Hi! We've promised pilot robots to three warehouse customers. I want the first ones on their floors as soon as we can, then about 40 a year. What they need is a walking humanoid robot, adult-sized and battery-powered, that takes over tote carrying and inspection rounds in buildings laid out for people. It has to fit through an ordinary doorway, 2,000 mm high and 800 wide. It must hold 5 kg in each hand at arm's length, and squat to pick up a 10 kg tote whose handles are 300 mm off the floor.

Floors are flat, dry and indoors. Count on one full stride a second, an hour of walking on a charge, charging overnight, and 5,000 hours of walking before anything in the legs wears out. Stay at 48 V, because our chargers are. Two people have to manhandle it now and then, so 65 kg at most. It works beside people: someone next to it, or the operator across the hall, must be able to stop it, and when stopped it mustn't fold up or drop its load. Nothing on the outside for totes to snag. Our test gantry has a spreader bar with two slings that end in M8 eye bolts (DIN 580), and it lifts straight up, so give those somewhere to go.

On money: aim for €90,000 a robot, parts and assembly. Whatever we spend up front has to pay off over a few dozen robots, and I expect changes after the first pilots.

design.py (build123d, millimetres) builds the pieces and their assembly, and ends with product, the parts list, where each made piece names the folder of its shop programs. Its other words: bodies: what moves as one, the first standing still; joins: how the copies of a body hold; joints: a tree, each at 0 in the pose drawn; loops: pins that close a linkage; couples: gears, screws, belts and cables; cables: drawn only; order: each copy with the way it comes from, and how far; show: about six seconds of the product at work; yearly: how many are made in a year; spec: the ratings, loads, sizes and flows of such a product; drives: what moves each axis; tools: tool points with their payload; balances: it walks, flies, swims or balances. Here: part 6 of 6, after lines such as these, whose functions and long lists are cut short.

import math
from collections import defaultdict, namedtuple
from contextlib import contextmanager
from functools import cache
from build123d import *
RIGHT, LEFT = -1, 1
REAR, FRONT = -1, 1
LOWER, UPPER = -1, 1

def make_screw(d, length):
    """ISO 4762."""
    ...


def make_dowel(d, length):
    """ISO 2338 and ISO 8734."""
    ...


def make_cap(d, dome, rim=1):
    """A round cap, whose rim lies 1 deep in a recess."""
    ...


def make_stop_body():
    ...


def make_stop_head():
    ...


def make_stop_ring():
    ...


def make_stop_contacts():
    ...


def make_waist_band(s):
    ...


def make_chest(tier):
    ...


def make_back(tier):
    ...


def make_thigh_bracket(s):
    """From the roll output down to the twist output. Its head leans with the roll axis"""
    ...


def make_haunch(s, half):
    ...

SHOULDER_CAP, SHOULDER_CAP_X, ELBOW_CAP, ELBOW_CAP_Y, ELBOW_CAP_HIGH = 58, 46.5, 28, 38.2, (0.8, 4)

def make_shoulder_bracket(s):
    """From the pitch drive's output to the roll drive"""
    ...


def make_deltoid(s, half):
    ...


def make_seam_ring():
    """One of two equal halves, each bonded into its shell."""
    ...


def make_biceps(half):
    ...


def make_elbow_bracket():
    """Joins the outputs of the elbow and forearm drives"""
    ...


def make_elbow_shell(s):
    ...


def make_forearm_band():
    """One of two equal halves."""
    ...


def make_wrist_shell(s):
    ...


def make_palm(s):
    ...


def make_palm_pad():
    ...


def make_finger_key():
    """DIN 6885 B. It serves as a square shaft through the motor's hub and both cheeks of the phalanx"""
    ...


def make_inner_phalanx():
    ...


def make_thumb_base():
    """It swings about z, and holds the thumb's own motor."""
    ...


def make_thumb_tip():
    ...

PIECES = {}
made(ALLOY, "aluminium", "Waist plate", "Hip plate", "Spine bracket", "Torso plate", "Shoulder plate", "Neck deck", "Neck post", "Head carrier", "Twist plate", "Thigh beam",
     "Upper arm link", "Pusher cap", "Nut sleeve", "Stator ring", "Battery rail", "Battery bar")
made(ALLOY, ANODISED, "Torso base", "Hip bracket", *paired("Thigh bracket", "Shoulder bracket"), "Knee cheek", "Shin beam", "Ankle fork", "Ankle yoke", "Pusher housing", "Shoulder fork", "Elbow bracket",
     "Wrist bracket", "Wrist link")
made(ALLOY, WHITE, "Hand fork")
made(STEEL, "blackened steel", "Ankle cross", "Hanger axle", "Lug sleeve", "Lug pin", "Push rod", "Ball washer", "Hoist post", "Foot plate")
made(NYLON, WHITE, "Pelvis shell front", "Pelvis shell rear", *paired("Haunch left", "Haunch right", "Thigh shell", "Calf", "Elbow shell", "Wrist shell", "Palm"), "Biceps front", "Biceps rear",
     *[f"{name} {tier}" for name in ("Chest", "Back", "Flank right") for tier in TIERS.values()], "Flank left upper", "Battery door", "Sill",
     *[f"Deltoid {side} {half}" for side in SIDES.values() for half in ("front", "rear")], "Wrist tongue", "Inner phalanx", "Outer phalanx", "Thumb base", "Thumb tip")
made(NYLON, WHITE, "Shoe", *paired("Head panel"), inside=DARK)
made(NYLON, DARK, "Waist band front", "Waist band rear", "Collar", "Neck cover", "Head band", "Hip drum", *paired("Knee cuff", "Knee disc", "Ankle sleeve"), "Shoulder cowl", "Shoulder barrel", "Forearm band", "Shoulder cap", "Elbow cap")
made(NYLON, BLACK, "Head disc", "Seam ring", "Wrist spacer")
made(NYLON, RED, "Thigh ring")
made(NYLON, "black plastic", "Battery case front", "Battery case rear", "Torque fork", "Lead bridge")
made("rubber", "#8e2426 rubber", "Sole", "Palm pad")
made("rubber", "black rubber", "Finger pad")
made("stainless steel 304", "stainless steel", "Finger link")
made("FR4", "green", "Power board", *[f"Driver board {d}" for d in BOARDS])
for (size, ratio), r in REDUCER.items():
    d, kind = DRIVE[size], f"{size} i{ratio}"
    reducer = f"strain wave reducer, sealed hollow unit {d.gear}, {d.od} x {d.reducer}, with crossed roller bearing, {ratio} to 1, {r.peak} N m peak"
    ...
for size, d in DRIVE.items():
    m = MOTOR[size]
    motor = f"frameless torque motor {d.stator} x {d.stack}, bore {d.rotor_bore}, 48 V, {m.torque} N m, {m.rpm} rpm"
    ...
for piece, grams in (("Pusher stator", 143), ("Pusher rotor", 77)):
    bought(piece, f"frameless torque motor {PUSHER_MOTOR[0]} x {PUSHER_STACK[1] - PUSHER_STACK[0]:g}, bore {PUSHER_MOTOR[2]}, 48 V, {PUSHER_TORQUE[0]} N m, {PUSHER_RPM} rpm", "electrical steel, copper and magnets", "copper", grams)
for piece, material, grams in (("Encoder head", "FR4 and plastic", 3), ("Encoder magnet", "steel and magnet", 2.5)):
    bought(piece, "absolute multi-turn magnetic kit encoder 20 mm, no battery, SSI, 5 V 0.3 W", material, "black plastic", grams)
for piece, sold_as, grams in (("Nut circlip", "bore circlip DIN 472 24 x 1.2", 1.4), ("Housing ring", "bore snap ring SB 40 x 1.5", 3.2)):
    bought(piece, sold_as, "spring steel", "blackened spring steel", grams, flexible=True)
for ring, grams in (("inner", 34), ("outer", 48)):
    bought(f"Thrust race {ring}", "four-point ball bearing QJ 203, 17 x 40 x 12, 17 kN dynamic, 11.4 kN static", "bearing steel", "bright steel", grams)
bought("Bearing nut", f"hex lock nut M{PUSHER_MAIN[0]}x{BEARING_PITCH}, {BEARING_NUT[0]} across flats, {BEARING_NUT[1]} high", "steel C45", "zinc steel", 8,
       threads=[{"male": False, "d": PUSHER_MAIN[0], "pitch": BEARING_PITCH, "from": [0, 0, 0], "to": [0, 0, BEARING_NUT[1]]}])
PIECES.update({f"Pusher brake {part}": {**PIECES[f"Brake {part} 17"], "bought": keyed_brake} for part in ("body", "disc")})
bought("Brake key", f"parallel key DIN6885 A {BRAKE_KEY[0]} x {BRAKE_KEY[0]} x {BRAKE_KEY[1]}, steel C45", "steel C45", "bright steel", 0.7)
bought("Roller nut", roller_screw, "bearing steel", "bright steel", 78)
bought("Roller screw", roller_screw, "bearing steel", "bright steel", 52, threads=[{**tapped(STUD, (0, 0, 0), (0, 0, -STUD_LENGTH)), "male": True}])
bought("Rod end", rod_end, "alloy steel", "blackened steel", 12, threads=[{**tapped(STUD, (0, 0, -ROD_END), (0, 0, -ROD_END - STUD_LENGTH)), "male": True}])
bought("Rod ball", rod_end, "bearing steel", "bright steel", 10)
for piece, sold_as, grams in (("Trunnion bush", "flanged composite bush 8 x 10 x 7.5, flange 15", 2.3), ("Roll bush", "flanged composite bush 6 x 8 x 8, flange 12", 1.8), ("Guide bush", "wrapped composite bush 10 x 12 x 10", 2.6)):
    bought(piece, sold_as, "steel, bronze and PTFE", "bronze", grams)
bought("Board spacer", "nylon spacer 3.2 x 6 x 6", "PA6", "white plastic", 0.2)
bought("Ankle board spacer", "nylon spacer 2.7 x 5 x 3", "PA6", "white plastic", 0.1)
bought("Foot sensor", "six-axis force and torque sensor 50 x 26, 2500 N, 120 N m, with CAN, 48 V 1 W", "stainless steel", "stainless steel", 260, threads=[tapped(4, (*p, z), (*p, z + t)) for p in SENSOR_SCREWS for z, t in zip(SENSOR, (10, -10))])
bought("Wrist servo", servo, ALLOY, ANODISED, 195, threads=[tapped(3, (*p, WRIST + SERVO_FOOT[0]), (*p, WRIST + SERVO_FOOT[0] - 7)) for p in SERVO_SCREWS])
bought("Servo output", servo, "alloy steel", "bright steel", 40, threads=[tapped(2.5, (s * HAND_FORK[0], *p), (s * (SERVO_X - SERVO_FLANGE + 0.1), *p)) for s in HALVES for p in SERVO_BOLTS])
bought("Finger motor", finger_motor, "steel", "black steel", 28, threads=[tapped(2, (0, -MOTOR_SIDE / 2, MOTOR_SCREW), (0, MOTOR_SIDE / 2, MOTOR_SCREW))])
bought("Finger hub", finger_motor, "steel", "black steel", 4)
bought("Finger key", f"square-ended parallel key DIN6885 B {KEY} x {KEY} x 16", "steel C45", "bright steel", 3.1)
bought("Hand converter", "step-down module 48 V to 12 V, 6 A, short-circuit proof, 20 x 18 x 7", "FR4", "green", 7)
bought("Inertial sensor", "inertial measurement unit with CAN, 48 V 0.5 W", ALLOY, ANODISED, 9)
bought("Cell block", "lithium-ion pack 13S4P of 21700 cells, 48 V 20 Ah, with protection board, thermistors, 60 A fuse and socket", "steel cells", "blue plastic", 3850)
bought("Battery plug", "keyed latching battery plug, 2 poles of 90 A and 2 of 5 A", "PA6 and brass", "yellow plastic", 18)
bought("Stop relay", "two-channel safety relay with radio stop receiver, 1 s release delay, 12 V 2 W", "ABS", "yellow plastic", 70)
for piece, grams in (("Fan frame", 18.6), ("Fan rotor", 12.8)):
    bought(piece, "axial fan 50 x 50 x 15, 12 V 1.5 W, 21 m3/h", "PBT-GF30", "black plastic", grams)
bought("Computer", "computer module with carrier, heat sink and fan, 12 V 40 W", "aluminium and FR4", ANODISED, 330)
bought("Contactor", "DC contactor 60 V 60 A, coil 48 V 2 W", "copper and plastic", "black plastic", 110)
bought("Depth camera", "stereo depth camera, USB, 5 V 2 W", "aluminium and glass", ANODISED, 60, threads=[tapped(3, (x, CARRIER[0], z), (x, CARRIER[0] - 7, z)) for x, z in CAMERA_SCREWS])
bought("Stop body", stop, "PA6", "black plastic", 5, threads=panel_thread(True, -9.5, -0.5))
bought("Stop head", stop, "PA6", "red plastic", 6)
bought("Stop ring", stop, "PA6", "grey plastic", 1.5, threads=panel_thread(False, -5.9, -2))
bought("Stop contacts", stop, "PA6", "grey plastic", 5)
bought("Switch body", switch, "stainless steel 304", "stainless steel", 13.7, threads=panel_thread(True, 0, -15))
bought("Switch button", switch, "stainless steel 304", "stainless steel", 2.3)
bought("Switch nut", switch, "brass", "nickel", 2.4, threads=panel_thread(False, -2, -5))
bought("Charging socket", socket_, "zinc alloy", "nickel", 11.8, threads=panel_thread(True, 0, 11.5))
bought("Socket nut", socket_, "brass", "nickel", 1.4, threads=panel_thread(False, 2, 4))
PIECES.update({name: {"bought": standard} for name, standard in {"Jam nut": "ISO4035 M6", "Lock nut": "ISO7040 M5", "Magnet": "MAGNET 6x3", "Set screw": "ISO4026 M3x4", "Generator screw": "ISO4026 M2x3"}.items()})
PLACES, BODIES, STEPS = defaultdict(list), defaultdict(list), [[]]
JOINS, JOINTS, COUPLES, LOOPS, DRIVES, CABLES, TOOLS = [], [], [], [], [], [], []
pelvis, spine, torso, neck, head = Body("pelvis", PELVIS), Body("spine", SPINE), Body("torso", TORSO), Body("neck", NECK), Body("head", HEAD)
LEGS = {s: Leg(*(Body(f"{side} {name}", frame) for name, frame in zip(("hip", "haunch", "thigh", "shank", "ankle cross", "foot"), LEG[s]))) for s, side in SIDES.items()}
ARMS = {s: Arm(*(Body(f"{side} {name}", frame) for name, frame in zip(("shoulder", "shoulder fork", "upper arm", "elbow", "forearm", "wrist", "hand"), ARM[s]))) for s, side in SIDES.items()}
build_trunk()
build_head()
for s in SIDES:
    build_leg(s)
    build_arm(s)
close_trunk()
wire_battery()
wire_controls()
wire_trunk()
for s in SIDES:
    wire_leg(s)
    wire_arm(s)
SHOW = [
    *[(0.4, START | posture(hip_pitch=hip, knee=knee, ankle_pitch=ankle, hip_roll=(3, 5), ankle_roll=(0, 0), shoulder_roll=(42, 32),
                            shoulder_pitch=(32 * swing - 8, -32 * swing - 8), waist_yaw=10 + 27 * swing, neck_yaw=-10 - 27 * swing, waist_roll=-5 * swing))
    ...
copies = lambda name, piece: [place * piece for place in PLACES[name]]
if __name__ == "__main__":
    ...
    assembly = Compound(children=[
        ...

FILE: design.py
        *copies("Inner phalanx", make_inner_phalanx()),  # Inner phalanx
        *copies("Finger key", make_finger_key()),  # Finger key
        *copies("Dowel 2.5x14", make_dowel(2.5, 14)),  # Dowel 2.5x14
        *copies("Thumb base", make_thumb_base()),  # Thumb base
        *copies("Thumb tip", make_thumb_tip()),  # Thumb tip
        *copies("Screw M2x8", make_screw(2, 8)),  # Screw M2x8
        *copies("Screw M2x12", make_screw(2, 12)),  # Screw M2x12
        *copies("Palm pad", make_palm_pad()),  # Palm pad
        *copies("Wrist shell right", make_wrist_shell(RIGHT)),  # Wrist shell right
        *copies("Wrist shell left", make_wrist_shell(LEFT)),  # Wrist shell left
        *copies("Elbow bracket", make_elbow_bracket()),  # Elbow bracket
        *copies("Elbow shell right", make_elbow_shell(RIGHT)),  # Elbow shell right
        *copies("Elbow cap", make_cap(ELBOW_CAP, *ELBOW_CAP_HIGH)),  # Elbow cap
        *copies("Elbow shell left", make_elbow_shell(LEFT)),  # Elbow shell left
        *copies("Deltoid right rear", make_deltoid(RIGHT, REAR)),  # Deltoid right rear
        *copies("Shoulder cap", make_cap(SHOULDER_CAP, 1.5)),  # Shoulder cap
        *copies("Biceps rear", make_biceps(REAR)),  # Biceps rear
        *copies("Seam ring", make_seam_ring()),  # Seam ring
        *copies("Forearm band", make_forearm_band()),  # Forearm band
        *copies("Deltoid right front", make_deltoid(RIGHT, FRONT)),  # Deltoid right front
        *copies("Biceps front", make_biceps(FRONT)),  # Biceps front
        *copies("Thigh bracket left", make_thigh_bracket(LEFT)),  # Thigh bracket left
        *copies("Haunch left right", make_haunch(LEFT, RIGHT)),  # Haunch left right
        *copies("Haunch left left", make_haunch(LEFT, LEFT)),  # Haunch left left
        *copies("Shoulder bracket left", make_shoulder_bracket(LEFT)),  # Shoulder bracket left
        *copies("Palm left", make_palm(LEFT)),  # Palm left
        *copies("Deltoid left rear", make_deltoid(LEFT, REAR)),  # Deltoid left rear
        *copies("Deltoid left front", make_deltoid(LEFT, FRONT)),  # Deltoid left front
        *copies("Back lower", make_back(LOWER)),  # Back lower
        *copies("Back upper", make_back(UPPER)),  # Back upper
        *copies("Waist band rear", make_waist_band(REAR)),  # Waist band rear
        *copies("Chest lower", make_chest(LOWER)),  # Chest lower
        *copies("Chest upper", make_chest(UPPER)),  # Chest upper
        *copies("Stop body", make_stop_body()),  # Stop body
        *copies("Stop head", make_stop_head()),  # Stop head
        *copies("Stop ring", make_stop_ring()),  # Stop ring
        *copies("Stop contacts", make_stop_contacts()),  # Stop contacts
        *copies("Waist band front", make_waist_band(FRONT)),  # Waist band front
    ])

product = {
    "name": "Walking humanoid robot",
    "yearly": 40,
    "pieces": {name: PIECES[name] for name in PLACES},
    "bodies": dict(BODIES),
    "joins": JOINS,
    "joints": JOINTS,
    "loops": LOOPS,
    "couples": COUPLES,
    "drives": DRIVES,
    "tools": TOOLS,
    "balances": True,
    "cables": CABLES,
    "order": STEPS[0],
    "show": [{"move": move, "seconds": seconds} for seconds, move in SHOW],
    "spec": {"grams": 56600, "volts": 48},
}
